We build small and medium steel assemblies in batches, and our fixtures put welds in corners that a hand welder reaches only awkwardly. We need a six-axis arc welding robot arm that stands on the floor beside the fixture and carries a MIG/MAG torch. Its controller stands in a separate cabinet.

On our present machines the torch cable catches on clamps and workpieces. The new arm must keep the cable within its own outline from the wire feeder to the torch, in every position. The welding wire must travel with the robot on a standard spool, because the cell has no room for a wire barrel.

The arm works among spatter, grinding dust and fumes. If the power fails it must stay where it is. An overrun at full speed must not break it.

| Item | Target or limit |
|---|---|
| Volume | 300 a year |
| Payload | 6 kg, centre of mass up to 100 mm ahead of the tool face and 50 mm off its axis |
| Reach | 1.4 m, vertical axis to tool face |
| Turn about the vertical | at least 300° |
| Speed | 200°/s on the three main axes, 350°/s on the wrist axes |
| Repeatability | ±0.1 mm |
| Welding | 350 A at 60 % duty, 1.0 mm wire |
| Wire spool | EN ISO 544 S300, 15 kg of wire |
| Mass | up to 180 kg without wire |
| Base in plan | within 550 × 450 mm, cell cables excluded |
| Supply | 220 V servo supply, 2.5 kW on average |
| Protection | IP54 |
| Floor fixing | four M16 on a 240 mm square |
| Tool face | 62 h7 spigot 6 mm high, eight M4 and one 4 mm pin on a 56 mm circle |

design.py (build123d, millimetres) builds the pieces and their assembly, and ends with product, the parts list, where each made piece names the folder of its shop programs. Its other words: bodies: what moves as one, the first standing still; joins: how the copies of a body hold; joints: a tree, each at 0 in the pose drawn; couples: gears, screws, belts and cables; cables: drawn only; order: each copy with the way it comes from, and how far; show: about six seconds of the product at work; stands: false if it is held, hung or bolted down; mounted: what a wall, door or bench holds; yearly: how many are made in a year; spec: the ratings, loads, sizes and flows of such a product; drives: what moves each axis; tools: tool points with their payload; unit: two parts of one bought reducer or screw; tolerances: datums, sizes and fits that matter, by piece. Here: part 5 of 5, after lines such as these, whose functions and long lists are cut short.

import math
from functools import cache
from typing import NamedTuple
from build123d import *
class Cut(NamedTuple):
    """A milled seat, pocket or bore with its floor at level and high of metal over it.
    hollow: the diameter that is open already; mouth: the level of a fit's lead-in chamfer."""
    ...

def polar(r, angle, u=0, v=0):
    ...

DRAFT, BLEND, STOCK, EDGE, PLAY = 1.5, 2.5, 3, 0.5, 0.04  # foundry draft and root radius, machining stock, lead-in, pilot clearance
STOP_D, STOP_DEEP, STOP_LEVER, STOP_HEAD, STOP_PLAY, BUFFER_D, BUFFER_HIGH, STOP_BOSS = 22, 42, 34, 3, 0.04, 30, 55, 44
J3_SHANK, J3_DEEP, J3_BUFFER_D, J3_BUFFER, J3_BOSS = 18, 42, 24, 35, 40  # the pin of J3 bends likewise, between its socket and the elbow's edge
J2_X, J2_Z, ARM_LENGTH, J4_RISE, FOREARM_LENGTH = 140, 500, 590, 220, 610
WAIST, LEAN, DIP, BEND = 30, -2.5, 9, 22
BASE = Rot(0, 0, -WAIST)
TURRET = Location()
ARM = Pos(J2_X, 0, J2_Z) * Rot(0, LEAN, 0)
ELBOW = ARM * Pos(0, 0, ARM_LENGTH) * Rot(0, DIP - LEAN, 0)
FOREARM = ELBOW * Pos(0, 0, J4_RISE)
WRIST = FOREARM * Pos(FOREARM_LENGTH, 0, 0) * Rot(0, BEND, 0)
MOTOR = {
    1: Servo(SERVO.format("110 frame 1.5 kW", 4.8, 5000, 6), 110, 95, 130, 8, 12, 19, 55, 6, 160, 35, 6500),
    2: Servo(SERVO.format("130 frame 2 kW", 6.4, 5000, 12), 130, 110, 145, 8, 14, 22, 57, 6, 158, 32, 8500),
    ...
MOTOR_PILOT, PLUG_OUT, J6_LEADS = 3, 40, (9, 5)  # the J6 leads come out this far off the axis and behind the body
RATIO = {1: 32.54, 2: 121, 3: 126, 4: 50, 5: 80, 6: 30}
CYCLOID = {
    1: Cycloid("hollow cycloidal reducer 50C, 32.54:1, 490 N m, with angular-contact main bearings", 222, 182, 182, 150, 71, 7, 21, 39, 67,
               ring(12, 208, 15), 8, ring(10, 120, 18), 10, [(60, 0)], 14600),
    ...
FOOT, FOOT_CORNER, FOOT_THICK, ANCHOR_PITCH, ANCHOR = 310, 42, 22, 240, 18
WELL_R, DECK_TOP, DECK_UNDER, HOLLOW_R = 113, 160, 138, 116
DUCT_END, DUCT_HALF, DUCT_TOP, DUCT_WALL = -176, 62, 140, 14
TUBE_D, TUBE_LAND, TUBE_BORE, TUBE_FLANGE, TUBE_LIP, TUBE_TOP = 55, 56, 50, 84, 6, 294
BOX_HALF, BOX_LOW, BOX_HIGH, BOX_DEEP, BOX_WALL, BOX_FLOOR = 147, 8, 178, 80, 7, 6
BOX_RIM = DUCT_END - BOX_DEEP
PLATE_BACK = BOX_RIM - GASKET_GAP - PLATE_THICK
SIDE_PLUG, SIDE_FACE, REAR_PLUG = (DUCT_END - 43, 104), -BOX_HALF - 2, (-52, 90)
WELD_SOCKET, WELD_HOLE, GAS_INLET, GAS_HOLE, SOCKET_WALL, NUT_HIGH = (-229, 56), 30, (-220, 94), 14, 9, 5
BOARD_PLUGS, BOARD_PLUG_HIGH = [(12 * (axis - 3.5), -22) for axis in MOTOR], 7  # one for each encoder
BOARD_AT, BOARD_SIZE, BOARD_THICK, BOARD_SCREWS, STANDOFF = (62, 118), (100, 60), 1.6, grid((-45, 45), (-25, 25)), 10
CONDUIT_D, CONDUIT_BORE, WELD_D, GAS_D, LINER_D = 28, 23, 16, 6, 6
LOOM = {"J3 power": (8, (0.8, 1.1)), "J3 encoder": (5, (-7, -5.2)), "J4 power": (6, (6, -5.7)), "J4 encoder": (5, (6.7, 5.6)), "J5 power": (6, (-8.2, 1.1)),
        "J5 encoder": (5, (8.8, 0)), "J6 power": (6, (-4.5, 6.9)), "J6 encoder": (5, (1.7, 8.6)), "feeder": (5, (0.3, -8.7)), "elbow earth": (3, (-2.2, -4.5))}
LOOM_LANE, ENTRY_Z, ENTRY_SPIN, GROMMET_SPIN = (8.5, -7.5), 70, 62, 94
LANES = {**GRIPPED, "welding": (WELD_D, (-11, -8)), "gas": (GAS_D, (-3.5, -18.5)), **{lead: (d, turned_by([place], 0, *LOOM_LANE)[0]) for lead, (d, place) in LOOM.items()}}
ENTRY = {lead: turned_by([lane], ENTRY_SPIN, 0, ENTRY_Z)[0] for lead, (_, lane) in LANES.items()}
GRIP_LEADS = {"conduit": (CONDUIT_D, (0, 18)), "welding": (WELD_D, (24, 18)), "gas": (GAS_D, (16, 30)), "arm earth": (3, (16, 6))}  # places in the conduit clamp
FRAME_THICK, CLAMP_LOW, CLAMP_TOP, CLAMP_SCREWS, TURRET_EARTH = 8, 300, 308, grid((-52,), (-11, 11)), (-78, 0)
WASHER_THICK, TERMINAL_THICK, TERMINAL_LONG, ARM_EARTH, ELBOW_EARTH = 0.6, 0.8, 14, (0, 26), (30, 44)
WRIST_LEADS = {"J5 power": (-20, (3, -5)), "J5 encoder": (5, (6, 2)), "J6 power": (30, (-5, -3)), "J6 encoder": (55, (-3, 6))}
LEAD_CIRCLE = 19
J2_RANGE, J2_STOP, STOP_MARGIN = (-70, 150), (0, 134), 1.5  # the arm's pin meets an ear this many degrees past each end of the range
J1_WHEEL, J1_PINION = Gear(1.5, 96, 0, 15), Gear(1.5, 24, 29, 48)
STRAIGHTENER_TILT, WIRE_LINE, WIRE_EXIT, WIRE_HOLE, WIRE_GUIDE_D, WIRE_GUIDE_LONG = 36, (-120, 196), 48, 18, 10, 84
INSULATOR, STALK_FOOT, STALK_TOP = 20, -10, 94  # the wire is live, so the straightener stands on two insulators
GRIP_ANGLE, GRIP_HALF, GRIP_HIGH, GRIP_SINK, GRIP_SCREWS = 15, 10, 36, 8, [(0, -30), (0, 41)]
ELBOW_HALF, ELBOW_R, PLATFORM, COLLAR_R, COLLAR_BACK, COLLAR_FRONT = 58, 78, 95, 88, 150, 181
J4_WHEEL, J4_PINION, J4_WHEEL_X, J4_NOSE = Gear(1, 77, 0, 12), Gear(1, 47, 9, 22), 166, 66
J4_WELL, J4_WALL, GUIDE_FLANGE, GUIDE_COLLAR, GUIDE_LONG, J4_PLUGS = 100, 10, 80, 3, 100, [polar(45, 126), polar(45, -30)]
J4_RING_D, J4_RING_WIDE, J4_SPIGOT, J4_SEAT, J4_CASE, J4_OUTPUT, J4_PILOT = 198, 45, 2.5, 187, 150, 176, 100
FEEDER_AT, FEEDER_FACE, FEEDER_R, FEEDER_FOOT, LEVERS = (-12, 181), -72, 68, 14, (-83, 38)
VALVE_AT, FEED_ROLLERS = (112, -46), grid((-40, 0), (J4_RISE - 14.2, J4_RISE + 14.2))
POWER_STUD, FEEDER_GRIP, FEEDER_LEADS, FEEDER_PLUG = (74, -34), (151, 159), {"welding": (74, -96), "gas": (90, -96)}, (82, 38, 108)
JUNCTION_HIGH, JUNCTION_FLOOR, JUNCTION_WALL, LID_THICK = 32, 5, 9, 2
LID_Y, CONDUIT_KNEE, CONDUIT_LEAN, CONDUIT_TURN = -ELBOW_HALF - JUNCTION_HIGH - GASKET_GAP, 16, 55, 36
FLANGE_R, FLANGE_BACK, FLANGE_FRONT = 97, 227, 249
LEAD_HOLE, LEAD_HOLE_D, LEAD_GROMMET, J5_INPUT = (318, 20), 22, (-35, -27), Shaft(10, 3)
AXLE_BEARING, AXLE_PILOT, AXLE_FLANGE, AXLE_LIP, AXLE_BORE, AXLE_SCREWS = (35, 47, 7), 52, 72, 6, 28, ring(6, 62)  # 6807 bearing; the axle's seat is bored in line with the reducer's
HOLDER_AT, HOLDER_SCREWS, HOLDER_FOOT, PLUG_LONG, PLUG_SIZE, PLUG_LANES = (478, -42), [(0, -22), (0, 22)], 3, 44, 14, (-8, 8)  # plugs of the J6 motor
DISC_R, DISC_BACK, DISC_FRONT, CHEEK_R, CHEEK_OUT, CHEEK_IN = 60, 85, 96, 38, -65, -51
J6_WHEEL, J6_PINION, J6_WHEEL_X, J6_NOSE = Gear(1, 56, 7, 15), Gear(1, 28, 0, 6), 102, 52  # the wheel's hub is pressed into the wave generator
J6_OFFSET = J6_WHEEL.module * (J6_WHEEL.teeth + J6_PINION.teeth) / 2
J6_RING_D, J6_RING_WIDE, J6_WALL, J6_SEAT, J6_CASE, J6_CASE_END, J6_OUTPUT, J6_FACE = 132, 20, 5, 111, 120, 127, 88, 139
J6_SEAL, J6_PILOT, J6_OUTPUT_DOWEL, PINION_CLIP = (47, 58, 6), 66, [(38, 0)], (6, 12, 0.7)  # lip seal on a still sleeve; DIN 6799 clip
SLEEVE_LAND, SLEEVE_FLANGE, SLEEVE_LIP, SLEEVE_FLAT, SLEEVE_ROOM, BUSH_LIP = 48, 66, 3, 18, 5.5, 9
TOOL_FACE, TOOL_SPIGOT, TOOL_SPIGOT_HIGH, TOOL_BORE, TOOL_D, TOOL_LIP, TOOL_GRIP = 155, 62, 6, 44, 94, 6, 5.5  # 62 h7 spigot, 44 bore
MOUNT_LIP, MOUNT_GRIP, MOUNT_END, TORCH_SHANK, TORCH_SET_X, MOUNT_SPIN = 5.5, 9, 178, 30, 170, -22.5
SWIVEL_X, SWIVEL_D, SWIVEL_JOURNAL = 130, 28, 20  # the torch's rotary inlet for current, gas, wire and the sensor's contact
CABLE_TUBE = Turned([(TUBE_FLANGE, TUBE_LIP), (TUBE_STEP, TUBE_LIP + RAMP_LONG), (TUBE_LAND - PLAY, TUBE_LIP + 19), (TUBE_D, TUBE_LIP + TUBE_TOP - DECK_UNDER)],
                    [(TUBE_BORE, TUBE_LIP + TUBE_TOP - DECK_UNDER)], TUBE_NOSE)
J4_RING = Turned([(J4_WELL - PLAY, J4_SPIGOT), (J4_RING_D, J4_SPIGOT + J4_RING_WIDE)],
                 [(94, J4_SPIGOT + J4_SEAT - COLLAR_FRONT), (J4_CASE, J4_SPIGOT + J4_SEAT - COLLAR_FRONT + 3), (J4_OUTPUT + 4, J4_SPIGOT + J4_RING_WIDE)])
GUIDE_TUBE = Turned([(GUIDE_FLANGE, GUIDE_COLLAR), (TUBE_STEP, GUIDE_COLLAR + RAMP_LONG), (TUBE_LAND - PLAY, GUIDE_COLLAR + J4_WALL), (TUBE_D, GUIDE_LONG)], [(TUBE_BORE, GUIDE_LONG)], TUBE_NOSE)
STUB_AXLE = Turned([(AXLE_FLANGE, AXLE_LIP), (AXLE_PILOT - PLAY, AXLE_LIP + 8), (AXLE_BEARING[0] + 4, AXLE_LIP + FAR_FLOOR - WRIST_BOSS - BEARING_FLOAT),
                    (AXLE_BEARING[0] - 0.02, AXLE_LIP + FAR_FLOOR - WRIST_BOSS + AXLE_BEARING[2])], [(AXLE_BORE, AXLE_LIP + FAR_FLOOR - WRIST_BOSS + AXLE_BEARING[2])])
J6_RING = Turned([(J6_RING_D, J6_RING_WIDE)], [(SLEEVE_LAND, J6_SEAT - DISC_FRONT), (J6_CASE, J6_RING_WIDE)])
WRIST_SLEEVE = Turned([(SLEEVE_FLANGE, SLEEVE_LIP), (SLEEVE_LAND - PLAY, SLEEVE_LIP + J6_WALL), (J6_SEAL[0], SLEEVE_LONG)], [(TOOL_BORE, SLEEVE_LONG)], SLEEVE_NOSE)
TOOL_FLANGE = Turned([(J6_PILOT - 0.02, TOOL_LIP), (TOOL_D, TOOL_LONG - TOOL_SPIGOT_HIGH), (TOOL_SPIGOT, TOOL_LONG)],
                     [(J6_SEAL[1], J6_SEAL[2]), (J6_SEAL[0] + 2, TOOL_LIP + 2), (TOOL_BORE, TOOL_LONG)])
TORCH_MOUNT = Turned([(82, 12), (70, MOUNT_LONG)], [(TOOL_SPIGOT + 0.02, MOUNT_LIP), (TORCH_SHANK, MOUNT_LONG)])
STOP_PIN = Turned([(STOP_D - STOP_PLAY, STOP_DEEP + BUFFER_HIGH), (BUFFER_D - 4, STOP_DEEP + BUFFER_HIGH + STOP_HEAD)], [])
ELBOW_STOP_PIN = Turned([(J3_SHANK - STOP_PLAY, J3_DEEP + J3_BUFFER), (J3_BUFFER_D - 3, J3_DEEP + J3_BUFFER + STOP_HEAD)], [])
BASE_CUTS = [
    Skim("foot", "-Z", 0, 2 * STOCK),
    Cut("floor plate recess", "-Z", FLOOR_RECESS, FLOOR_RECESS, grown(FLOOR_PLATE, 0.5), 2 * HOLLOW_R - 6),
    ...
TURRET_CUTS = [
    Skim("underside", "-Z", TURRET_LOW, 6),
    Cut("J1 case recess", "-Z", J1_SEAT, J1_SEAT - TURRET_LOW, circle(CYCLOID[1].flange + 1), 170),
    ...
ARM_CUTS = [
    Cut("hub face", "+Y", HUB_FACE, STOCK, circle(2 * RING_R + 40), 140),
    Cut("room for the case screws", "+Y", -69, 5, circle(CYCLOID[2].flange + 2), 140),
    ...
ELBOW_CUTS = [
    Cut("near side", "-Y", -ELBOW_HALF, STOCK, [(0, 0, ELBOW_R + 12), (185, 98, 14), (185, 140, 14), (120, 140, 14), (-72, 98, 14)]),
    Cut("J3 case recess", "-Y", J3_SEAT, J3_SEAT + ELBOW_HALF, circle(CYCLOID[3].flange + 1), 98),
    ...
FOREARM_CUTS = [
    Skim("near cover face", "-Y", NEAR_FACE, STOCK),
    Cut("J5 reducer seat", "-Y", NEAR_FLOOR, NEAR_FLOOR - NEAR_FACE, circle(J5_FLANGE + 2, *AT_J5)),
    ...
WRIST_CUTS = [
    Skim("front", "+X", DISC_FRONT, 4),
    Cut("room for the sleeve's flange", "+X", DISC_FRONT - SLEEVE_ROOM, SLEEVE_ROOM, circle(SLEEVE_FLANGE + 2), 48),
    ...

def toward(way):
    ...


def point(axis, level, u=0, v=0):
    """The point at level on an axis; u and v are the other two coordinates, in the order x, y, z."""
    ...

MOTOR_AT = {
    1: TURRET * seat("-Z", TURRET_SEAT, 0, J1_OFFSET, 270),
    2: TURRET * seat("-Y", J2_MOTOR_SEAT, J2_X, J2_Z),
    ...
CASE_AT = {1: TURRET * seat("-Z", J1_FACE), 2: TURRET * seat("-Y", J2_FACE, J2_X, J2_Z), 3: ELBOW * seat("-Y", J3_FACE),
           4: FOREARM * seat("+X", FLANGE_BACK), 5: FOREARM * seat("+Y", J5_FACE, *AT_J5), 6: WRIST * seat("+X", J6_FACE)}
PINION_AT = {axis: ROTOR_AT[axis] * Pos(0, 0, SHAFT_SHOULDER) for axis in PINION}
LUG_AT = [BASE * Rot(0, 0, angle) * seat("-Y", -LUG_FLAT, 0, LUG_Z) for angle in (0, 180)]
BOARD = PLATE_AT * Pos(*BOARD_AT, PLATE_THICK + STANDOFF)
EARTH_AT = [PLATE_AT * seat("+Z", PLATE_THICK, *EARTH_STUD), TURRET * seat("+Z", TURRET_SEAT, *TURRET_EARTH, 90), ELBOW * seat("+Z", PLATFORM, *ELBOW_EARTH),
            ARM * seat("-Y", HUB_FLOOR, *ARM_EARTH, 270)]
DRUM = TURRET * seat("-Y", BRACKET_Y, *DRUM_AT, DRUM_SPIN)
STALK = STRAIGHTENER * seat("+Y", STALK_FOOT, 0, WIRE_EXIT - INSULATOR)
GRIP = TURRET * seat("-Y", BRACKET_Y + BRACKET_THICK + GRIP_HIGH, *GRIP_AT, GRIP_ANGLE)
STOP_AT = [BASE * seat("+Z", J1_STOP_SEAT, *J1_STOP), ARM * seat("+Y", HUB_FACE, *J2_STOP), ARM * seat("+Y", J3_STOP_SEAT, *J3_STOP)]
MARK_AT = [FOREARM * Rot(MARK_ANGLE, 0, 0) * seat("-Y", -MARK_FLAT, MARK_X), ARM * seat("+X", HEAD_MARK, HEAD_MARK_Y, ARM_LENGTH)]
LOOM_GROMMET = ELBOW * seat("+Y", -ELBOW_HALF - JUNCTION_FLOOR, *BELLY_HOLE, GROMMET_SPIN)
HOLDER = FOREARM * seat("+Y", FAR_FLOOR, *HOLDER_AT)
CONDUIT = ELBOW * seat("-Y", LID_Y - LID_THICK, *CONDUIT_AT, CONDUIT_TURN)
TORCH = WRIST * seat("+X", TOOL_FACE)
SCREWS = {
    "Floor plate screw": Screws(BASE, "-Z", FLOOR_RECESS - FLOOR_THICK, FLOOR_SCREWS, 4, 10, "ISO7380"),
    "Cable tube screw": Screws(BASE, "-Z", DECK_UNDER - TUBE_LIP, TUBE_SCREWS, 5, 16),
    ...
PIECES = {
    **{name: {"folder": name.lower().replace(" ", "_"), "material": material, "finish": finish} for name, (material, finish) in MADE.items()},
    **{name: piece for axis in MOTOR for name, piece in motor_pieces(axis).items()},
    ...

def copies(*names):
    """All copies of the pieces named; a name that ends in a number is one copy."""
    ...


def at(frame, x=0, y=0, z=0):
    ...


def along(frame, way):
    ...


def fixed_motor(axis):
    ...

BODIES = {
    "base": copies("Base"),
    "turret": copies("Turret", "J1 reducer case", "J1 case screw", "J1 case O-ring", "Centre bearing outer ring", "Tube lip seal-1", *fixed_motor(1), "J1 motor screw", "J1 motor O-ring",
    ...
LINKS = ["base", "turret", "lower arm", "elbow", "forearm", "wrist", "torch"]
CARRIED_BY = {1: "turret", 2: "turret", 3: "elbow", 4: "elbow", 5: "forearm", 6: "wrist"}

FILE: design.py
AXES = {1: (TURRET, "+Z", -168 - WAIST, 168 - WAIST), 2: (ARM, "+Y", *(end - LEAN for end in J2_RANGE)), 3: (ELBOW, "+Y", -158, 70),
        4: (FOREARM, "+X", -190, 190), 5: (WRIST, "+Y", -110 - BEND, 130 - BEND), 6: (WRIST, "+X", -190, 190)}
# N m rated and peak, degrees a second: the lesser of the reducer's rating and the motor's torque through it, at 0.8 (cycloidal) or 0.7 (strain wave)
RATINGS = {1: (490, 1225, 230), 2: (600, 1500, 230), 3: (240, 612, 230), 4: (54, 100, 430), 5: (34, 74, 430), 6: (13, 38, 600)}


def hinge(name, on, moves, frame, way, **more):
    return {"name": name, "type": "hinge", "on": on, "moves": moves, "at": at(frame), "axis": along(frame, way), **more}


def put(frame, way, travel, *names, **more):
    return {"put": copies(*names) if names[0][0] != "@" else list(names), "from": along(frame, way), "travel": travel, **more}


def first(*names):
    return {"put": copies(*names)}


def screw_in(*names, travel=None):
    return [put(SCREWS[name].frame, SCREWS[name].way, travel or SCREWS[name].length + 25, name) for name in names]


def earth_point(k, screw):
    return [*[put(EARTH_AT[k], "+Z", 20, f"{name}-{k + 1}") for name in ("Earth lock washer", "Earth lug", "Earth washer")], *screw_in(screw)]


def group(name, *steps):
    return {"group": name, "steps": list(steps)}


def end_stop(k):
    return put(STOP_AT[k], "+Z", 80, f"@J{k + 1} stop")


def motor(axis):
    return [*fixed_motor(axis), f"J{axis} motor rotor"]


def reducer(axis):
    return [f"J{axis} reducer {part}" for part in ("case", "input", "carrier" if axis < 4 else "output")]


ORDER = [
    first("Base"),
    *[group(f"J{k + 1} stop", first(pin), put(STOP_AT[k], "-Z", 110, sleeve))
      for k, (pin, sleeve) in enumerate((("Stop pin-1", "Buffer-1"), ("Stop pin-2", "Buffer-2"), ("Elbow stop pin", "Elbow buffer")))],
    put(LUG_AT[0], "+Z", 40, "Waist mark"), put(LUG_AT[1], "+Z", 40, "Base lug"), *screw_in("Near lug screw", "Far lug screw"), end_stop(0),
    group("J1 reducer", first(*reducer(1)), put(TURRET, "+Z", 50, "J1 wheel"), *screw_in("J1 wheel screw, thread lock"),
          put(TURRET, "+Z", 30, "Centre bearing inner ring", "Centre bearing outer ring"), put(TURRET, "+Z", 90, "J1 case O-ring"),
          put(TURRET, "-Z", 20, "J1 carrier O-ring"), put(TURRET, "-Z", 20, "Carrier dowel-1")),
    group("turret", first("Turret"), put(TURRET, "-Z", 120, "Tube lip seal-1"), put(TURRET, "-Z", 120, "@J1 reducer"), *screw_in("J1 case screw")),
    put(TURRET, "+Z", 60, "@turret"), *screw_in("J1 carrier screw", travel=180),
    group("cable tube", first("Cable tube"), put(TURRET, "+Z", 170, "Cable tube O-ring"), put(TURRET, "-Z", 20, "Edge bush-3")),
    put(TURRET, "-Z", 310, "@cable tube"), *screw_in("Cable tube screw", travel=150), put(TURRET, "+Z", 20, "Edge bush-4"),  # a tube's nose gets its bush once it is through the seal
    put(TURRET, "+Z", 30, "Turret cable clamp"), *screw_in("Cable clamp screw"), *earth_point(1, "Turret earth screw"), *screw_in("J1 filler plug, sealant", "J1 drain plug, sealant"),
    group("connector box", first("Connector box"), put(BASE, "+Y", 30, "Welding socket", "Gas coupling"), put(BASE, "-Y", 20, "Welding socket nut", "Gas coupling nut")),
    put(BASE, "-X", 40, "@connector box"), put(BASE, "-X", 90, "Connector box washer"), *screw_in("Connector box screw, thread lock", travel=100),
    put(BASE, "-X", 90, "Cable entry clamp"), put(BASE, "-X", 90, "Entry clamp washer"), *screw_in("Entry clamp screw", travel=90),
    put(BASE, "-Y", 30, "Harness connector-1"), *screw_in("Side connector screw", travel=80),
    group("J1 motor", first(*motor(1)), put(MOTOR_AT[1], "+Z", 60, "J1 pinion"), *screw_in("J1 pinion set screw, thread lock")),
    put(TURRET, "+Z", 20, "J1 motor O-ring"), put(TURRET, "+Z", 80, "@J1 motor"), *screw_in("J1 motor screw", travel=220),
    group("J2 reducer", first(*reducer(2)), put(TURRET, "+Y", 70, "J2 case O-ring"), put(TURRET, "-Y", 20, "J2 carrier O-ring"), put(TURRET, "-Y", 20, "Carrier dowel-2")),
    put(TURRET, "-Y", 90, "@J2 reducer"), *screw_in("J2 case screw"),
    put(TURRET, "+Y", 70, "J2 motor O-ring"), put(TURRET, "+Y", 80, *motor(2)), *screw_in("J2 motor screw", travel=220), *screw_in("J2 draw screw, thread lock", "Turret grease plug, sealant"),
    group("lower arm", first("Lower arm"), end_stop(1), end_stop(2), put(MARK_AT[1], "+Z", 30, "Zero mark-2"), *screw_in("Head mark screw", "Accessory screw")),
    put(TURRET, "-Y", 60, "@lower arm"), put(TURRET, "-Y", 70, "J2 carrier washer"), *screw_in("J2 carrier screw", "Hub grease plug, sealant", travel=90), *earth_point(3, "Arm earth screw"),
    group("J3 reducer", first(*reducer(3)), put(ELBOW, "+Y", 100, "J3 case O-ring"), put(ELBOW, "-Y", 20, "J3 carrier O-ring"), put(ELBOW, "-Y", 20, "Carrier dowel-3")),
    group("elbow", first("Elbow"), put(ELBOW, "-Y", 130, "@J3 reducer"), *screw_in("J3 case screw"), put(ELBOW, "+Y", 20, "J3 motor O-ring"), put(ELBOW, "+Y", 60, *motor(3)),
          *screw_in("J3 motor screw", travel=200), *screw_in("J3 draw screw, thread lock", travel=110), *screw_in("J3 drain plug, sealant"), *earth_point(2, "Elbow earth screw")),
    put(ELBOW, "+Y", 70, "@elbow"), put(ELBOW, "-Y", 80, "J3 carrier washer"), *screw_in("J3 carrier screw", "Head grease plug, sealant", travel=100),
    group("J4 reducer", first(*reducer(4)), put(FOREARM, "-X", 30, "J4 wheel"), put(FOREARM, "+X", 20, "Output dowel-1")),
    group("wrist", first("Wrist"), put(WRIST, "-Y", 20, "Output dowel-2")),
    group("J5 motor", first(*motor(5)), put(FOREARM, "-Y", 40, "Motor plate"), *screw_in("J5 motor screw", travel=150), put(FOREARM, "-Y", 40, "Motor pulley"), *screw_in("Motor pulley set screw, thread lock")),
    # the flat faces round the J4 and J6 gear wells and the sleeve's land go together with liquid gasket, and the screws that reach into the wells with sealant
    group("J6 drive", first("J6 ring"), put(WRIST, "-X", 60, "Wrist sleeve"), *screw_in("Sleeve screw, thread lock"), put(WRIST, "-X", 20, "Wrist bush"),
          put(WRIST, "-X", 20, "J6 motor O-ring"), put(WRIST, "-X", 30, *motor(6)), *screw_in("J6 motor screw", travel=140),
          put(WRIST, "+X", 50, "J6 pinion"), put(PINION_AT[6], "-X", 20, "Pinion clip"), *screw_in("J6 filler plug, sealant", "J6 drain plug, sealant")),
    group("J6 reducer", first(*reducer(6)), put(WRIST, "-X", 20, "J6 wheel"), put(WRIST, "+X", 20, "Output dowel-3")),
    group("tool flange", first("Tool flange"), put(WRIST, "-X", 20, "Flange lip seal"), put(WRIST, "+X", 20, "Tool pin")),
    group("forearm", first("Forearm"), put(FOREARM, "+Z", 40, "Lead grommet"), put(FOREARM, "-X", 30, "Tube lip seal-2"), put(FOREARM, "-X", 30, "@J4 reducer"), *screw_in("J4 output screw", travel=70),
          put(WRIST, "+X", 160, "@wrist"),  # into the empty fork, with 4 to spare across dowel and boss
          put(FOREARM, "-Y", 70, *reducer(5)), *screw_in("J5 case screw"), *screw_in("J5 output screw", travel=180),
          put(FOREARM, "+Y", 50, "Wrist bearing inner ring", "Wrist bearing outer ring"), put(FOREARM, "+Y", 50, "Stub axle"), *screw_in("Stub axle screw"),
          put(FOREARM, "-Y", 170, "@J5 motor"), put(FOREARM, "-Y", 40, "Reducer pulley"), *screw_in("Reducer pulley set screw, thread lock"),
          {"put": ["J5 belt-1"], "in_place": "wound"},  # hung on the flanged pulley and slid onto the plain one, before the motor plate is drawn tight
          *screw_in("Motor plate screw, thread lock"), put(FOREARM, "+Y", 30, "Wrist plugs"), *screw_in("Plug holder screw"),
          put(WRIST, "+X", 20, "Ring dowel"), put(WRIST, "+X", 140, "@J6 drive"),  # its leads go ahead, out through the stub axle
          put(WRIST, "+X", 50, "@J6 reducer"), *screw_in("J6 case screw"), put(WRIST, "+X", 20, "@tool flange"), *screw_in("J6 output screw"), put(FOREARM, "-X", 80, "J4 ring")),
    put(FOREARM, "+X", 40, "@forearm"), *screw_in("J4 case screw"), put(ELBOW, "+Z", 30, "Feeder plate"),
    group("guide tube", first("Guide tube"), put(FOREARM, "+X", 110, "Guide tube O-ring"), put(FOREARM, "-X", 20, "Edge bush-1")),
    put(FOREARM, "-X", 115, "@guide tube"), *screw_in("Guide tube screw, thread lock", "J4 grease plug, sealant"),
    {"put": ["Edge bush-2"], "path": [along(FOREARM, (20, 0, 0)), along(FOREARM, (0, 0, 140))]},  # down into the trough, then back into the tube
    group("J4 motor", first(*motor(4)), put(MOTOR_AT[4], "+Z", 40, "J4 pinion"), *screw_in("J4 pinion set screw, thread lock")),
    put(FOREARM, "-X", 20, "J4 motor O-ring"), put(FOREARM, "-X", 50, "@J4 motor"), *screw_in("J4 motor screw", travel=150),
    put(MARK_AT[0], "+Z", 30, "Zero mark-1"), *screw_in("Zero mark screw"),
    group("junction box", first("Junction box"), put(ELBOW, "-Y", 40, "Loom grommet")),
    put(ELBOW, "-Y", 40, "@junction box"), put(ELBOW, "-Y", 40, "Bonding washer"), *screw_in("Junction box screw", travel=60),
    group("junction lid", first("Junction lid"), put(ELBOW, "-Y", 20, "Conduit elbow"), put(ELBOW, "+Y", 20, "Conduit nut")),
    put(ELBOW, "-Y", 20, "Junction gasket"), put(ELBOW, "-Y", 30, "@junction lid"), *screw_in("Junction lid screw"),
    put(ELBOW, "-X", 260, "Wire feeder", "Feed roller"), *screw_in("Feeder screw", travel=40),
    group("belt cover", first("Belt cover"), put(FOREARM, "-Y", 20, "Cover cap")),
    put(FOREARM, "-Y", 30, "Cover gasket-1"), put(FOREARM, "-Y", 30, "@belt cover"), put(FOREARM, "+Y", 30, "Cover gasket-2"), put(FOREARM, "+Y", 30, "Cable cover"),
    *screw_in("Belt cover screw", "Cable cover screw"),
    put(WRIST, "+X", 20, "Torch mount"), *screw_in("Torch mount screw"), put(WRIST, "+X", 60, "Torch body", "Torch swivel", "Torch head", "Torch neck", "Contact tip"), *screw_in("Torch set screw", "Torch lock screw"),
    group("spool bracket", first("Spool bracket"), put(TURRET, "+Y", 30, "Conduit clamp"), *screw_in("Conduit clamp screw, thread lock")),
    put(TURRET, "-Y", 120, "@spool bracket"), *screw_in("Bracket screw, thread lock", travel=30),
    put(TURRET, "-Y", 20, "Straightener insulator"), put(TURRET, "-Y", 30, "Wire straightener"), *screw_in("Straightener screw", travel=80),
    put(TURRET, "-Y", 30, "Drum back"), put(TURRET, "-Y", 80, "Drum spacer"), put(STALK, "-Z", 100, "Wire guide"), put(TURRET, "-Y", 90, "Spool spindle", "Spool hub"), *screw_in("Spool hub screw, thread lock", travel=140),
    group("drum lid", first("Drum lid"), put(TURRET, "-Y", 30, "Drum knob"), put(TURRET, "+Y", 20, "Knob retainer")),
    put(TURRET, "-Y", 130, "Wire spool"), put(TURRET, "-Y", 20, "Spool nut"), put(TURRET, "-Y", 90, "@drum lid"),
    group("connector plate", first("Connector plate"), put(BASE, "-X", 30, "Harness connector-2"), *screw_in("Rear connector screw", travel=80), *earth_point(0, "Earth screw"),
          put(BASE, "+X", 20, "Board spacer"), put(BASE, "+X", 20, "Battery board"), *screw_in("Board screw")),
    put(BASE, "-X", 20, "Plate gasket"), put(BASE, "-X", 60, "@connector plate"), *screw_in("Connector plate screw"),
    put(TURRET, "-Z", 20, "Floor plate"), *screw_in("Floor plate screw"),
]

FRAME = {"base": BASE, "turret": TURRET, "lower arm": ARM, "elbow": ELBOW, "forearm": FOREARM, "wrist": WRIST, "torch": WRIST, "swivel": WRIST}


def run(body, *stations, frame=None):
    """Stations (x, y, z, heading) of a cable on one link."""
    return [[body, at(frame or FRAME[body], *s[:3]), along(frame or FRAME[body], s[3] if isinstance(s[3], str) else Vector(s[3]).normalized())] for s in stations]


def cable(d, *runs, finish="black rubber"):
    return {"d": d, "finish": finish, "through": [station for stations in runs for station in stations]}


def power_plug(axis):
    m = MOTOR[axis]
    station = (0, -m.frame / 2 - PLUG_OUT, 57 - m.body, "+Y") if axis < 3 else (m.frame / 2 + 2.5, 0, 20 - m.body, "-X")
    return run(CARRIED_BY[axis], station, frame=MOTOR_AT[axis])


def encoder_plug(axis):
    m = MOTOR[axis]
    station = (0, -(m.frame + PLUG_OUT) / 2, -m.body - m.cap / 2 - 1, "+Y") if axis < 3 else (m.frame / 2, 0, -m.body - m.cap / 2, "-X")
    return run(CARRIED_BY[axis], station, frame=MOTOR_AT[axis])


def beside(stations, side, u, v):
    """The stations of a lead that lies u, v off a centre line, and doesn't wind round it; side is the way of u at the first station."""
    lead, side, last = [], Vector(side), Vector(stations[0][2])
    for body, place, heading in stations:
        ahead = Vector(heading)
        side, last = side - (last + ahead) * (side.dot(ahead) / (1 + last.dot(ahead))), ahead
        lead.append([body, [round(c, 4) for c in Vector(place) + side * u + ahead.cross(side) * v], heading])
    return lead


def from_base(lead):
    """From its connector through the entry frame, round the slack loop in the base, up the cable tube and through the turret's clamp."""
    lane, (y, z) = LANES[lead][1], ENTRY[lead]
    if lead == "welding":
        start = [(WELD_SOCKET[0], PANEL_PINS, WELD_SOCKET[1], "-Y"), (-244, 56, z, "-Y"), (-228, 18, z, (1, -1, 0))]
    elif lead == "gas":
        start = [(GAS_INLET[0], PANEL_PINS, GAS_INLET[1], "-Y"), (-216, 100, 76, (0, -1, -1)), (-215, 42, z, "-Y")]
    elif "power" in lead or "earth" in lead:
        start = [(SIDE_PINS[0] - 5 - 0.3 * y, SIDE_PINS[1], SIDE_PLUG[1] + 1.4 * (z - ENTRY_Z), "+Y"), (SIDE_PINS[0] - 8 - 0.3 * y, y - 38, z + 5, (0, 1, -0.2))]
    else:  # a service loop with 0.2 m to spare: the connector plate comes off, still wired, to reach the cells and the entry frame
        (x, low), (near, far, middle) = SIGNAL_LANES[lead], SERVICE_LOOP
        high = 2 * middle - low
        start = [(REAR_PINS[0], near + REAR_PINS[0] - x, high - 24, "+X"), (x, near, high - 16, (0, 1, 0.4)), (x, far, high, "+Y"), (x, far + middle - low, middle, "-Z"),
                 (x, far, low, "-Y"), (x, y + ENTRY_X - x, (low + z) / 2, "-Y")]
    return [*run("base", *start), *beside(BASE_LOOP, along(BASE, (0, *polar(1, ENTRY_SPIN))), *lane),
            *run("base", (*lane, DECK_UNDER - TUBE_LIP, "+Z")), *run("turret", (*lane, CLAMP_LOW, "+Z"), (*lane, CLAMP_TOP, "+Z"))]


def through_grip(lead):
    return run("turret", *[(x, *GRIP_LEADS[lead][1], "+X") for x in (-GRIP_HALF - 2, GRIP_HALF)], frame=GRIP)


def to_elbow(lead):
    """From the base through the conduit and the junction box's grommet, and out at the elbow's far side."""
    place = LOOM[lead][1]
    return [*from_base(lead)[:-1], *beside(LOOM_WAY, (1, 0, 0), *place), *run("elbow", (*place, 0, "+Z"), (*place, JUNCTION_FLOOR + 2 * ELBOW_HALF, "+Z"), frame=LOOM_GROMMET)]


def in_loom(lead, *runs, **finish):
    return cable(LOOM[lead][0], to_elbow(lead), *runs, **finish)


def earth_lug(body, place, heading):
    return run(body, (TERMINAL_LONG, 0, WASHER_THICK + 2.2, heading), frame=place)


def through_j4(lead):
    """In a slack bow round the J4 motor, loose along the guide tube beside the torch cable, and down through the grommet into the forearm's belly."""
    angle, place = WRIST_LEADS[lead]
    y, z = polar(LEAD_CIRCLE, angle)
    hole = (LEAD_HOLE[0] + place[0], LEAD_HOLE[1] + place[1])
    return [*run("elbow", (116 - z, 135, 145, (-0.2, 0, 1)), (104 - z / 2, 74, J4_RISE + z, (0.2, -1, 0.2)), (COLLAR_BACK + 2, y, J4_RISE + z, "+X")),
            *run("forearm", (FLANGE_FRONT + 6, y, z, "+X"), *[(*hole, level, "-Z") for level in LEAD_GROMMET[::-1]])]


def wrist_plug(lane, end):
    return run("forearm", (end * PLUG_LONG / 2, lane, HOLDER_FOOT + PLUG_SIZE / 2, "+X"), frame=HOLDER)


def to_wrist_plug(lane):
    """Out of the forearm's belly, and under the cable cover."""
    return [*run("forearm", (LEAD_HOLE[0] + 8, 62, -62 - lane / 2, "+Y"), (362, 102, -58 - lane / 2, (1, 0, 0.2))), *wrist_plug(lane, -1)]


def flying_lead(lane):
    """From its plug once round a loose coil under the cable cover, and in through the stub axle to the J6 motor: over 0.4 m, it takes J5 at 290 degrees a metre."""
    z, x = -0.45 * lane, DISC_FRONT - MOTOR[6].body - J6_LEADS[1]
    return [*wrist_plug(lane, 1), *beside(WRIST_COIL, along(FOREARM, "+Z"), z, 0), *run("wrist", (x, J6_OFFSET + J6_LEADS[0], z, "-Y"))]


def through_feeder_grip(lead):
    return run("elbow", *[(*FEEDER_LEADS[lead], z, "+Z") for z in FEEDER_GRIP])


SIDE_PINS, REAR_PINS = (SIDE_PLUG[0], SIDE_FACE + 16), (PLATE_BACK + 16, REAR_PLUG[0])
PANEL_PINS, ENTRY_X, SERVICE_LOOP = -SIDE_FACE - SOCKET_WALL - NUT_HIGH - 3, DUCT_END - BOX_FLOOR - FRAME_THICK, (-26, 54, 110)
SIGNAL_LANES = {"J1 encoder": (-219, 75), "J2 encoder": (-219, 82), "J3 encoder": (-218, 68), "J4 encoder": (-212, 81), "J5 encoder": (-212, 86), "J6 encoder": (-212, 75), "feeder": (-212, 69)}
WRIST_COIL = run("forearm", (-3, 100, -33, "+X"), (33, 102, 0, "+Z"), (0, 104, 33, "-X"), (-69, 110, -12, (0.2, 0, -1)), (-31, 111, -40, (1, 0, 0.1)), (-1, 89, 0, (-0.3, -1, 0.8)),
                 frame=FOREARM * Pos(FOREARM_LENGTH, 0, 0))
MOUTH = CONDUIT * Pos(0, 0, CONDUIT_KNEE) * Rot(0, CONDUIT_LEAN, 0)
BASE_LOOP = run("base", (ENTRY_X, 0, ENTRY_Z, "+X"), (DUCT_END + 12, 0, ENTRY_Z, "+X"), (-89, 25, 54, (1, 0.85, -0.8)), (5, 88, 30, (1, 0.1, 0.15)),
                (87, 9, 28, (-0.05, -1, 0.1)), (61, -31, 39, (-1, -0.5, 0.5)), (7, -18, 79, (-0.5, 0.95, 1)))
# the conduit is gripped only at its ends, 920 apart along it, and slides in the arm's duct: its loop round the hub holds the slack for J2 and J3, which ask for 875 at most
HUB_LOOP = run("lower arm", (-5, -167, -88, (1, 0.25, 0.3)), (58, -141, -27, (0.35, 0.3, 1)), (36, -126, 84, (-0.8, -0.15, 1)))
CONDUIT_WAY = [*through_grip("conduit"), *HUB_LOOP, *run("lower arm", (9, -132, 200, "+Z"), (9, -132, 400, "+Z"), (9, -144, 468, (0, -0.5, 1)), (56, -182, 564, (0.72, 0, 1))),
               *run("elbow", (-28, 0, 0, "+X"), (-14, 0, 0, "+X"), frame=MOUTH)]
LOOM_WAY = [*run("turret", (*LOOM_LANE, CLAMP_TOP, "+Z"), (8, -48, 350, "-Y"), (-4, -134, 372, (0, -1, 0.3))), *CONDUIT_WAY, *run("elbow", (0, 0, 0, "-Z"), frame=CONDUIT)]
GREEN = "green plastic"
CABLES = [
    cable(CONDUIT_D, CONDUIT_WAY),
    cable(10, from_base("J1 power"), run("turret", (-70, 14, 356, (-1, 0, 0.4)), (-134, 52, 384, (0, 1, 0.25))), power_plug(1)),
    cable(7, from_base("J1 encoder"), run("turret", (-66, 22, 380, (-1, 0.1, 1)), (-112, 62, 455, (0, 1, 0.5))), encoder_plug(1)),
    cable(10, from_base("J2 power"), run("turret", (52, 20, 352, (1, 0.3, 0)), (118, 80, 345, (0.5, 1, 0.2))), power_plug(2)),
    cable(7, from_base("J2 encoder"), run("turret", (40, 26, 336, "+X"), (120, 120, 335, (0.3, 1, 0.3))), encoder_plug(2)),
    cable(3, from_base("turret earth"), run("turret", (-50, 14, 332, (-1, 0.6, 0)), (-78, 34, 306, "-Z")), earth_lug("turret", EARTH_AT[1], "-X"), finish=GREEN),
    cable(3, from_base("arm earth"), run("turret", (-3, -56, 380, "-Y"), (2, -136, 398, (0.1, -1, 0.2))), through_grip("arm earth"),
          run("lower arm", (-8, -128, -46, (0.3, 0.6, 1))), earth_lug("lower arm", EARTH_AT[3], "-X"), finish=GREEN),
    cable(3, earth_lug("base", EARTH_AT[0], "+X"), run("base", (-236, 10, 158, "+Y"), (-216, 30, 158, "+X"), (-196, 10, 158, "-Y"), (*SIDE_PINS, 139, "-Y")), finish=GREEN),  # with a service loop too
    *[cable(2, run("base", (x + 1.25, y, BOARD_THICK + BOARD_PLUG_HIGH, "+Z"), (x - 16, y + 2.5 * k + 8, 22, (-1, 0.5, 0)), frame=BOARD),
            run("base", (BOX_RIM + 22, -30, 88 + 2.5 * k, "-Y"), (REAR_PINS[0], REAR_PINS[1] + 8, 88 + 2.5 * k, "-X")), finish="red plastic") for k, (x, y) in enumerate(BOARD_PLUGS)],
    in_loom("J3 power", run("elbow", (70, 118, 88, (-1, 0.8, 0.1))), power_plug(3)),
    in_loom("J3 encoder", run("elbow", (62, 140, 76, (-1, 1, 0.1))), encoder_plug(3)),
    in_loom("elbow earth", run("elbow", (92, 76, 96, (-0.6, 0, 1)), (68, 54, 106, (-1, -0.7, -0.1))), earth_lug("elbow", EARTH_AT[2], "-X"), finish=GREEN),
    in_loom("J4 power", run("elbow", (84, 98, 124, (-0.4, 0, 1))), power_plug(4)),
    in_loom("J4 encoder", run("elbow", (60, 92, 118, (-0.7, 0, 0.7))), encoder_plug(4)),
    in_loom("feeder", run("elbow", (102, 84, 94, (-0.6, 0, 0.8)), (*FEEDER_PLUG, "-Y"))),
    in_loom("J5 power", through_j4("J5 power"), power_plug(5)),
    in_loom("J5 encoder", through_j4("J5 encoder"), encoder_plug(5)),
    *[in_loom(lead, through_j4(lead), to_wrist_plug(lane)) for lead, lane in zip(("J6 power", "J6 encoder"), PLUG_LANES)],
    *[cable(LOOM[lead][0], flying_lead(lane)) for lead, lane in zip(("J6 power", "J6 encoder"), PLUG_LANES)],

    cable(WELD_D, from_base("welding"), run("turret", (-21, -60, 372, (-0.1, -1, 0.2)), (-30, -127, 391, (0.2, -1, 0.3))), through_grip("welding"),
          beside(HUB_LOOP, along(GRIP, "+Y"), 24, 0), run("lower arm", (-16, -127, 200, "+Z"), (-16, -126, 400, "+Z"), (-15, -140, 474, (0, -0.5, 1))), run("elbow", (46, -178, 12, (0.5, 0.1, 1))),
          through_feeder_grip("welding"), run("elbow", (*POWER_STUD, J4_RISE, "+Y"))),
    cable(GAS_D, from_base("gas"), run("turret", (-10, -54, 344, (-0.3, -1, 0.1)), (-24, -146, 376, (0.2, -1, 0.4))), through_grip("gas"),
          beside(HUB_LOOP, along(GRIP, "+Y"), 16, 12), run("lower arm", (-10, -141, 200, "+Z"), (-10, -141, 400, "+Z"), (-9, -154, 470, (0, -0.5, 1))), run("elbow", (54, -191, 11, (0.55, 0.1, 1))),
          through_feeder_grip("gas"), run("elbow", (VALVE_AT[0], VALVE_AT[1] - 13, 185, (0.3, 1, 0)))),
    cable(GAS_D, run("elbow", (*VALVE_AT, 190, "+Z"), (106, -22, J4_RISE, "+Y"))),
    # the torch cable: J4 twists its 0.62 m by 310 degrees a metre at most; as J5 bends, its spare length bows out of the open fork, on a radius of 72 or more
    cable(24, run("elbow", (122, 0, J4_RISE, "+X"), (COLLAR_FRONT, 0, J4_RISE, "+X")), run("forearm", (FLANGE_FRONT + 20, 0, 0, "+X")),
          run("wrist", (DISC_BACK - 5, 0, 0, "+X")), run("swivel", (SWIVEL_X, 0, 0, "+X"))),
    cable(1, run("turret", (5, 0, -WIRE_LINE[1] - STALK_FOOT, "+Z"), (0, 0, -WIRE_GUIDE_LONG, "+Z"), (0, 0, STALK_TOP - STALK_FOOT - 12, "+Z"), frame=STALK), finish="copper"),
    # the wire's liner, in an insulating sheath; it hangs in a free bow outboard of the arm, with slack for J2 and J3
    cable(LINER_D, run("turret", (0, 0, STALK_TOP - STALK_FOOT - 12, "+Z"), frame=STALK), run("lower arm", (-70, -510, 540, (0.55, -0.5, 1))),
          run("elbow", (-190, -320, 210, (-0.7, 1, 0.15)), (LEVERS[0] - 18, 0, J4_RISE, "+X"))),
]


def bored(cuts, routed=False, **bands):
    """Every seat with a lead-in is a fit, H7 unless named; the boring head places it closest, the router least."""
    return [{"at": list(point(cut.way, cut.mouth, u + r, v) - toward(cut.way) * 1.5), "d": 2 * r, "size": bands.get(cut.what.replace(" ", "_"), "H7"),
             "position": 0.1 if routed else 0.05 if 2 * r <= 100 else 0.06, "ra": 1.6}
            for cut in cuts if isinstance(cut, Cut) and cut.mouth is not None and "stop pin" not in cut.what for u, v, r in cut.shape]


def turned(piece, fits, seal=None):
    """The fits of a turned piece, by diameter; the track of a lip seal lies behind the nose, and is finer."""
    return [{"at": [d / 2, 0, end - (6 if d == seal else 0.75)], "d": d, "size": fits[d], "ra": 0.8 if d == seal else 1.6} for d, end in piece.outside + piece.inside if d in fits]


FITS = {
    "Base": bored(BASE_CUTS), "Turret": bored(TURRET_CUTS, seal_seat="H8"), "Lower arm": bored(ARM_CUTS, routed=True), "Elbow": bored(ELBOW_CUTS),
    "Forearm": bored(FOREARM_CUTS, seal_seat="H8"), "Wrist": bored(WRIST_CUTS, bearing_seat="JS7"),  # drawn in the middle of N7
    "Cable tube": turned(CABLE_TUBE, {TUBE_LAND - PLAY: "js7", TUBE_D: "h9"}, TUBE_D), "Guide tube": turned(GUIDE_TUBE, {TUBE_LAND - PLAY: "js7", TUBE_D: "h9"}, TUBE_D),
    "J4 ring": turned(J4_RING, {J4_WELL - PLAY: "js7", J4_CASE: "H7"}),
    "J6 ring": [*turned(J6_RING, {J6_CASE: "H7"}), {"at": [0, SLEEVE_LAND / 2, J6_WALL / 2], "size": "H7", "ra": 1.6}],
    "Wrist sleeve": turned(WRIST_SLEEVE, {SLEEVE_LAND - PLAY: "js7", J6_SEAL[0]: "h9"}, J6_SEAL[0]),
    "Stub axle": turned(STUB_AXLE, {AXLE_PILOT - PLAY: "js7", AXLE_BEARING[0] - 0.02: "js6"}),
    "Tool flange": turned(TOOL_FLANGE, {J6_PILOT - 0.02: "js7", TOOL_SPIGOT: "h7", J6_SEAL[1]: "H8"}),
    "Torch mount": turned(TORCH_MOUNT, {TOOL_SPIGOT + 0.02: "H7", TORCH_SHANK: "H7"}), "Stop pin": turned(STOP_PIN, {STOP_D - STOP_PLAY: "h8"}),
    "Elbow stop pin": turned(ELBOW_STOP_PIN, {J3_SHANK - STOP_PLAY: "h8"}),
}

product = {
    "name": "Six-axis arc welding robot arm",
    "yearly": 300,
    "pieces": PIECES,
    "bodies": BODIES,
    "joins": [["J4 wheel-1", "J4 reducer input-1", "press"], ["J6 wheel-1", "J6 reducer input-1", "press"], ["J6 pinion-1", "J6 motor rotor-1", "glue"],  # keyed, with retaining compound
              ["Lead grommet-1", "Forearm-1", "press"], ["Cover cap-1", "Belt cover-1", "press"], ["Tube lip seal-1", "Turret-1", "press"],
              ["Centre bearing inner ring-1", "J1 reducer input-1", "press"], ["Wrist bearing outer ring-1", "Wrist-1", "press"],
              *[[f"Carrier dowel-{axis}", f"J{axis} reducer carrier-1", "press"] for axis in CYCLOID], *[[pin, "Wrist-1", "press"] for pin in copies("Ring dowel")],  # pins (m6 in H7) and the lip seals' cases are tight as sold, and drawn at their nominal size
              ["Output dowel-1", "J4 reducer output-1", "press"], ["Output dowel-2", "Wrist-1", "press"], ["Output dowel-3", "J6 reducer output-1", "press"],
              ["Tool pin-1", "Tool flange-1", "press"], ["Tube lip seal-2", "Forearm-1", "press"], ["Flange lip seal-1", "Tool flange-1", "press"],
              ["Wrist bush-1", "Wrist sleeve-1", "press"], ["Loom grommet-1", "Junction box-1", "press"], ["Knob retainer-1", "Drum knob-1", "press"],
              ["Stop pin-1", "Base-1", "glue"], ["Stop pin-2", "Lower arm-1", "glue"],  # a slip fit with removable retaining compound, which leaves the sockets unstressed
              ["Elbow stop pin-1", "Lower arm-1", "glue"],
              *[[bush, lined, "press"] for bush, lined in zip(copies("Edge bush"), ("Guide tube-1", "Guide tube-1", "Cable tube-1", "Cable tube-1"))]],
    "joints": [
        *[hinge(f"J{axis}", LINKS[axis - 1], LINKS[axis], frame, way, range=[low, high]) for axis, (frame, way, low, high) in AXES.items()],
        *[hinge(f"J{axis} input", CARRIED_BY[axis], f"J{axis} input", CASE_AT[axis], "+Z") for axis in (1, 4, 5, 6)],
        *[hinge(f"J{axis} rotor", CARRIED_BY[axis], f"J{axis} rotor", MOTOR_AT[axis], "-Z" if axis == 5 else "+Z") for axis in MOTOR],
        hinge("swivel", "torch", "swivel", TORCH, "+Z", range=list(AXES[6][2:])),  # the torch cable holds it still while J6 turns
        hinge("spool", "turret", "spool", DRUM, "+Z", holds_by=["Spool hub-1", "Spool spindle-1"]),
    ],
    "couples": [
        *[{"follows": f"J{axis} {'rotor' if axis in (2, 3) else 'input'}", "drive": f"J{axis}", "ratio": -RATIO[axis], "between": copies(*reducer(axis)[1:]), "unit": True} for axis in MOTOR],
        *[{"follows": f"J{axis} rotor", "drive": f"J{axis} input", "ratio": -wheel.teeth / pinion.teeth, "between": copies(f"J{axis} pinion", f"J{axis} wheel")}
          for axis, wheel, pinion in ((1, J1_WHEEL, J1_PINION), (4, J4_WHEEL, J4_PINION), (6, J6_WHEEL, J6_PINION))],
        {"follows": "J5 rotor", "drive": "J5 input", "between": ["Motor pulley-1", "Reducer pulley-1"], "belt": "J5 belt-1"},
    ],
    "drives": [{"joint": f"J{axis}", "by": copies(f"J{axis} motor stator", f"J{axis} motor rotor"), "rated": rated, "peak": peak, "speed": speed, "brake": True}
               for axis, (rated, peak, speed) in RATINGS.items()],
    "tools": [{"on": "Tool flange-1", "at": at(WRIST, TOOL_FACE), "payload_kg": 6}],
    # Supplies, all from the controller's cabinet, which is left out; it holds the breaker, guards each motor against overload, and its two-channel
    # stop circuit cuts the drivers' torque and the brake rail.
    #   Six servo drivers, 220 V three-phase, peak 18, 28, 12, 8, 5 and 3 A -> side connector (two contacts a phase for J1 and J2) -> power leads of
    #   motors J1 to J6 (2.5, 2.5, 1.5 and three of 0.75 mm2).
    #   Brake relays, 24 V 4 A -> side connector -> a pair in each power lead -> brakes J1 to J6.
    #   Encoder inputs, 5 V 1.5 A and RS-485 -> rear connector -> encoder leads of J1 to J6; the battery board keeps their turn counts on 3.3 V.
    #   The leads of J3 to J6 and the feeder run unbroken through the conduit to their plugs; those of J6 are under the cable cover.
    #   Welding source, 350 A at 60% -> welding socket -> 70 mm2 lead, outside the conduit -> feeder's torch connector -> torch cable -> contact tip;
    #   the work's clamp is the return. The wire is live back to its plastic spool: feeder, liner, straightener and guide are insulated from the arm, and the drum is plastic.
    #   Gas: coupling -> hose -> valve -> torch connector -> torch cable -> neck.
    #   Feeder driver, 24 V 3 A, valve output, 24 V 0.3 A, and the shock sensor's stop input -> rear connector -> feeder lead and torch cable.
    #   Protective earth -> side connector -> earth screws of box, turret, lower arm and elbow; serrated washers bond the junction box to the elbow;
    #   a core in each power lead earths its motor and the casting under it.
    "cables": CABLES,
    "order": ORDER,
    "show": [
        {"move": {"J1": -25, "J2": 22, "J3": 4, "J4": 0, "J5": 25, "J6": 0}, "seconds": 1.2},
        {"move": {"J1": -25, "J2": 34, "J3": 8, "J4": -25, "J5": 15, "J6": 40}, "seconds": 0.7},
        {"move": {"J1": 15, "J2": 34, "J3": 8, "J4": 25, "J5": 15, "J6": -100}, "seconds": 2.2, "steady": True},
        {"move": {"J1": 15, "J2": 48, "J3": -18, "J4": 10, "J5": 35, "J6": 100}, "seconds": 1.4},
        {"move": {"J1": 0, "J2": 0, "J3": 0, "J4": 0, "J5": 0, "J6": 0}, "seconds": 1.2},
    ],
    "stands": False,
    "mounted": ["Base-1"],
    "tolerances": {name: {"general": "ISO 2768-mK", "features": features} for name, features in FITS.items()},
    "spec": {"grams": 155000,
             # IP54 is the aim, not yet met: plugs, motors and covers are sealed, but the stub axle opens the cable cover to the fork,
             # and the leads lie too close in the entry frame to be sealed one by one
             "volts": 220, "watts": 2500, "ip": 54, "mates": [["Base-1", f"holes {ANCHOR_PITCH}"], ["Tool flange-1", "PCD 56"]]},
}
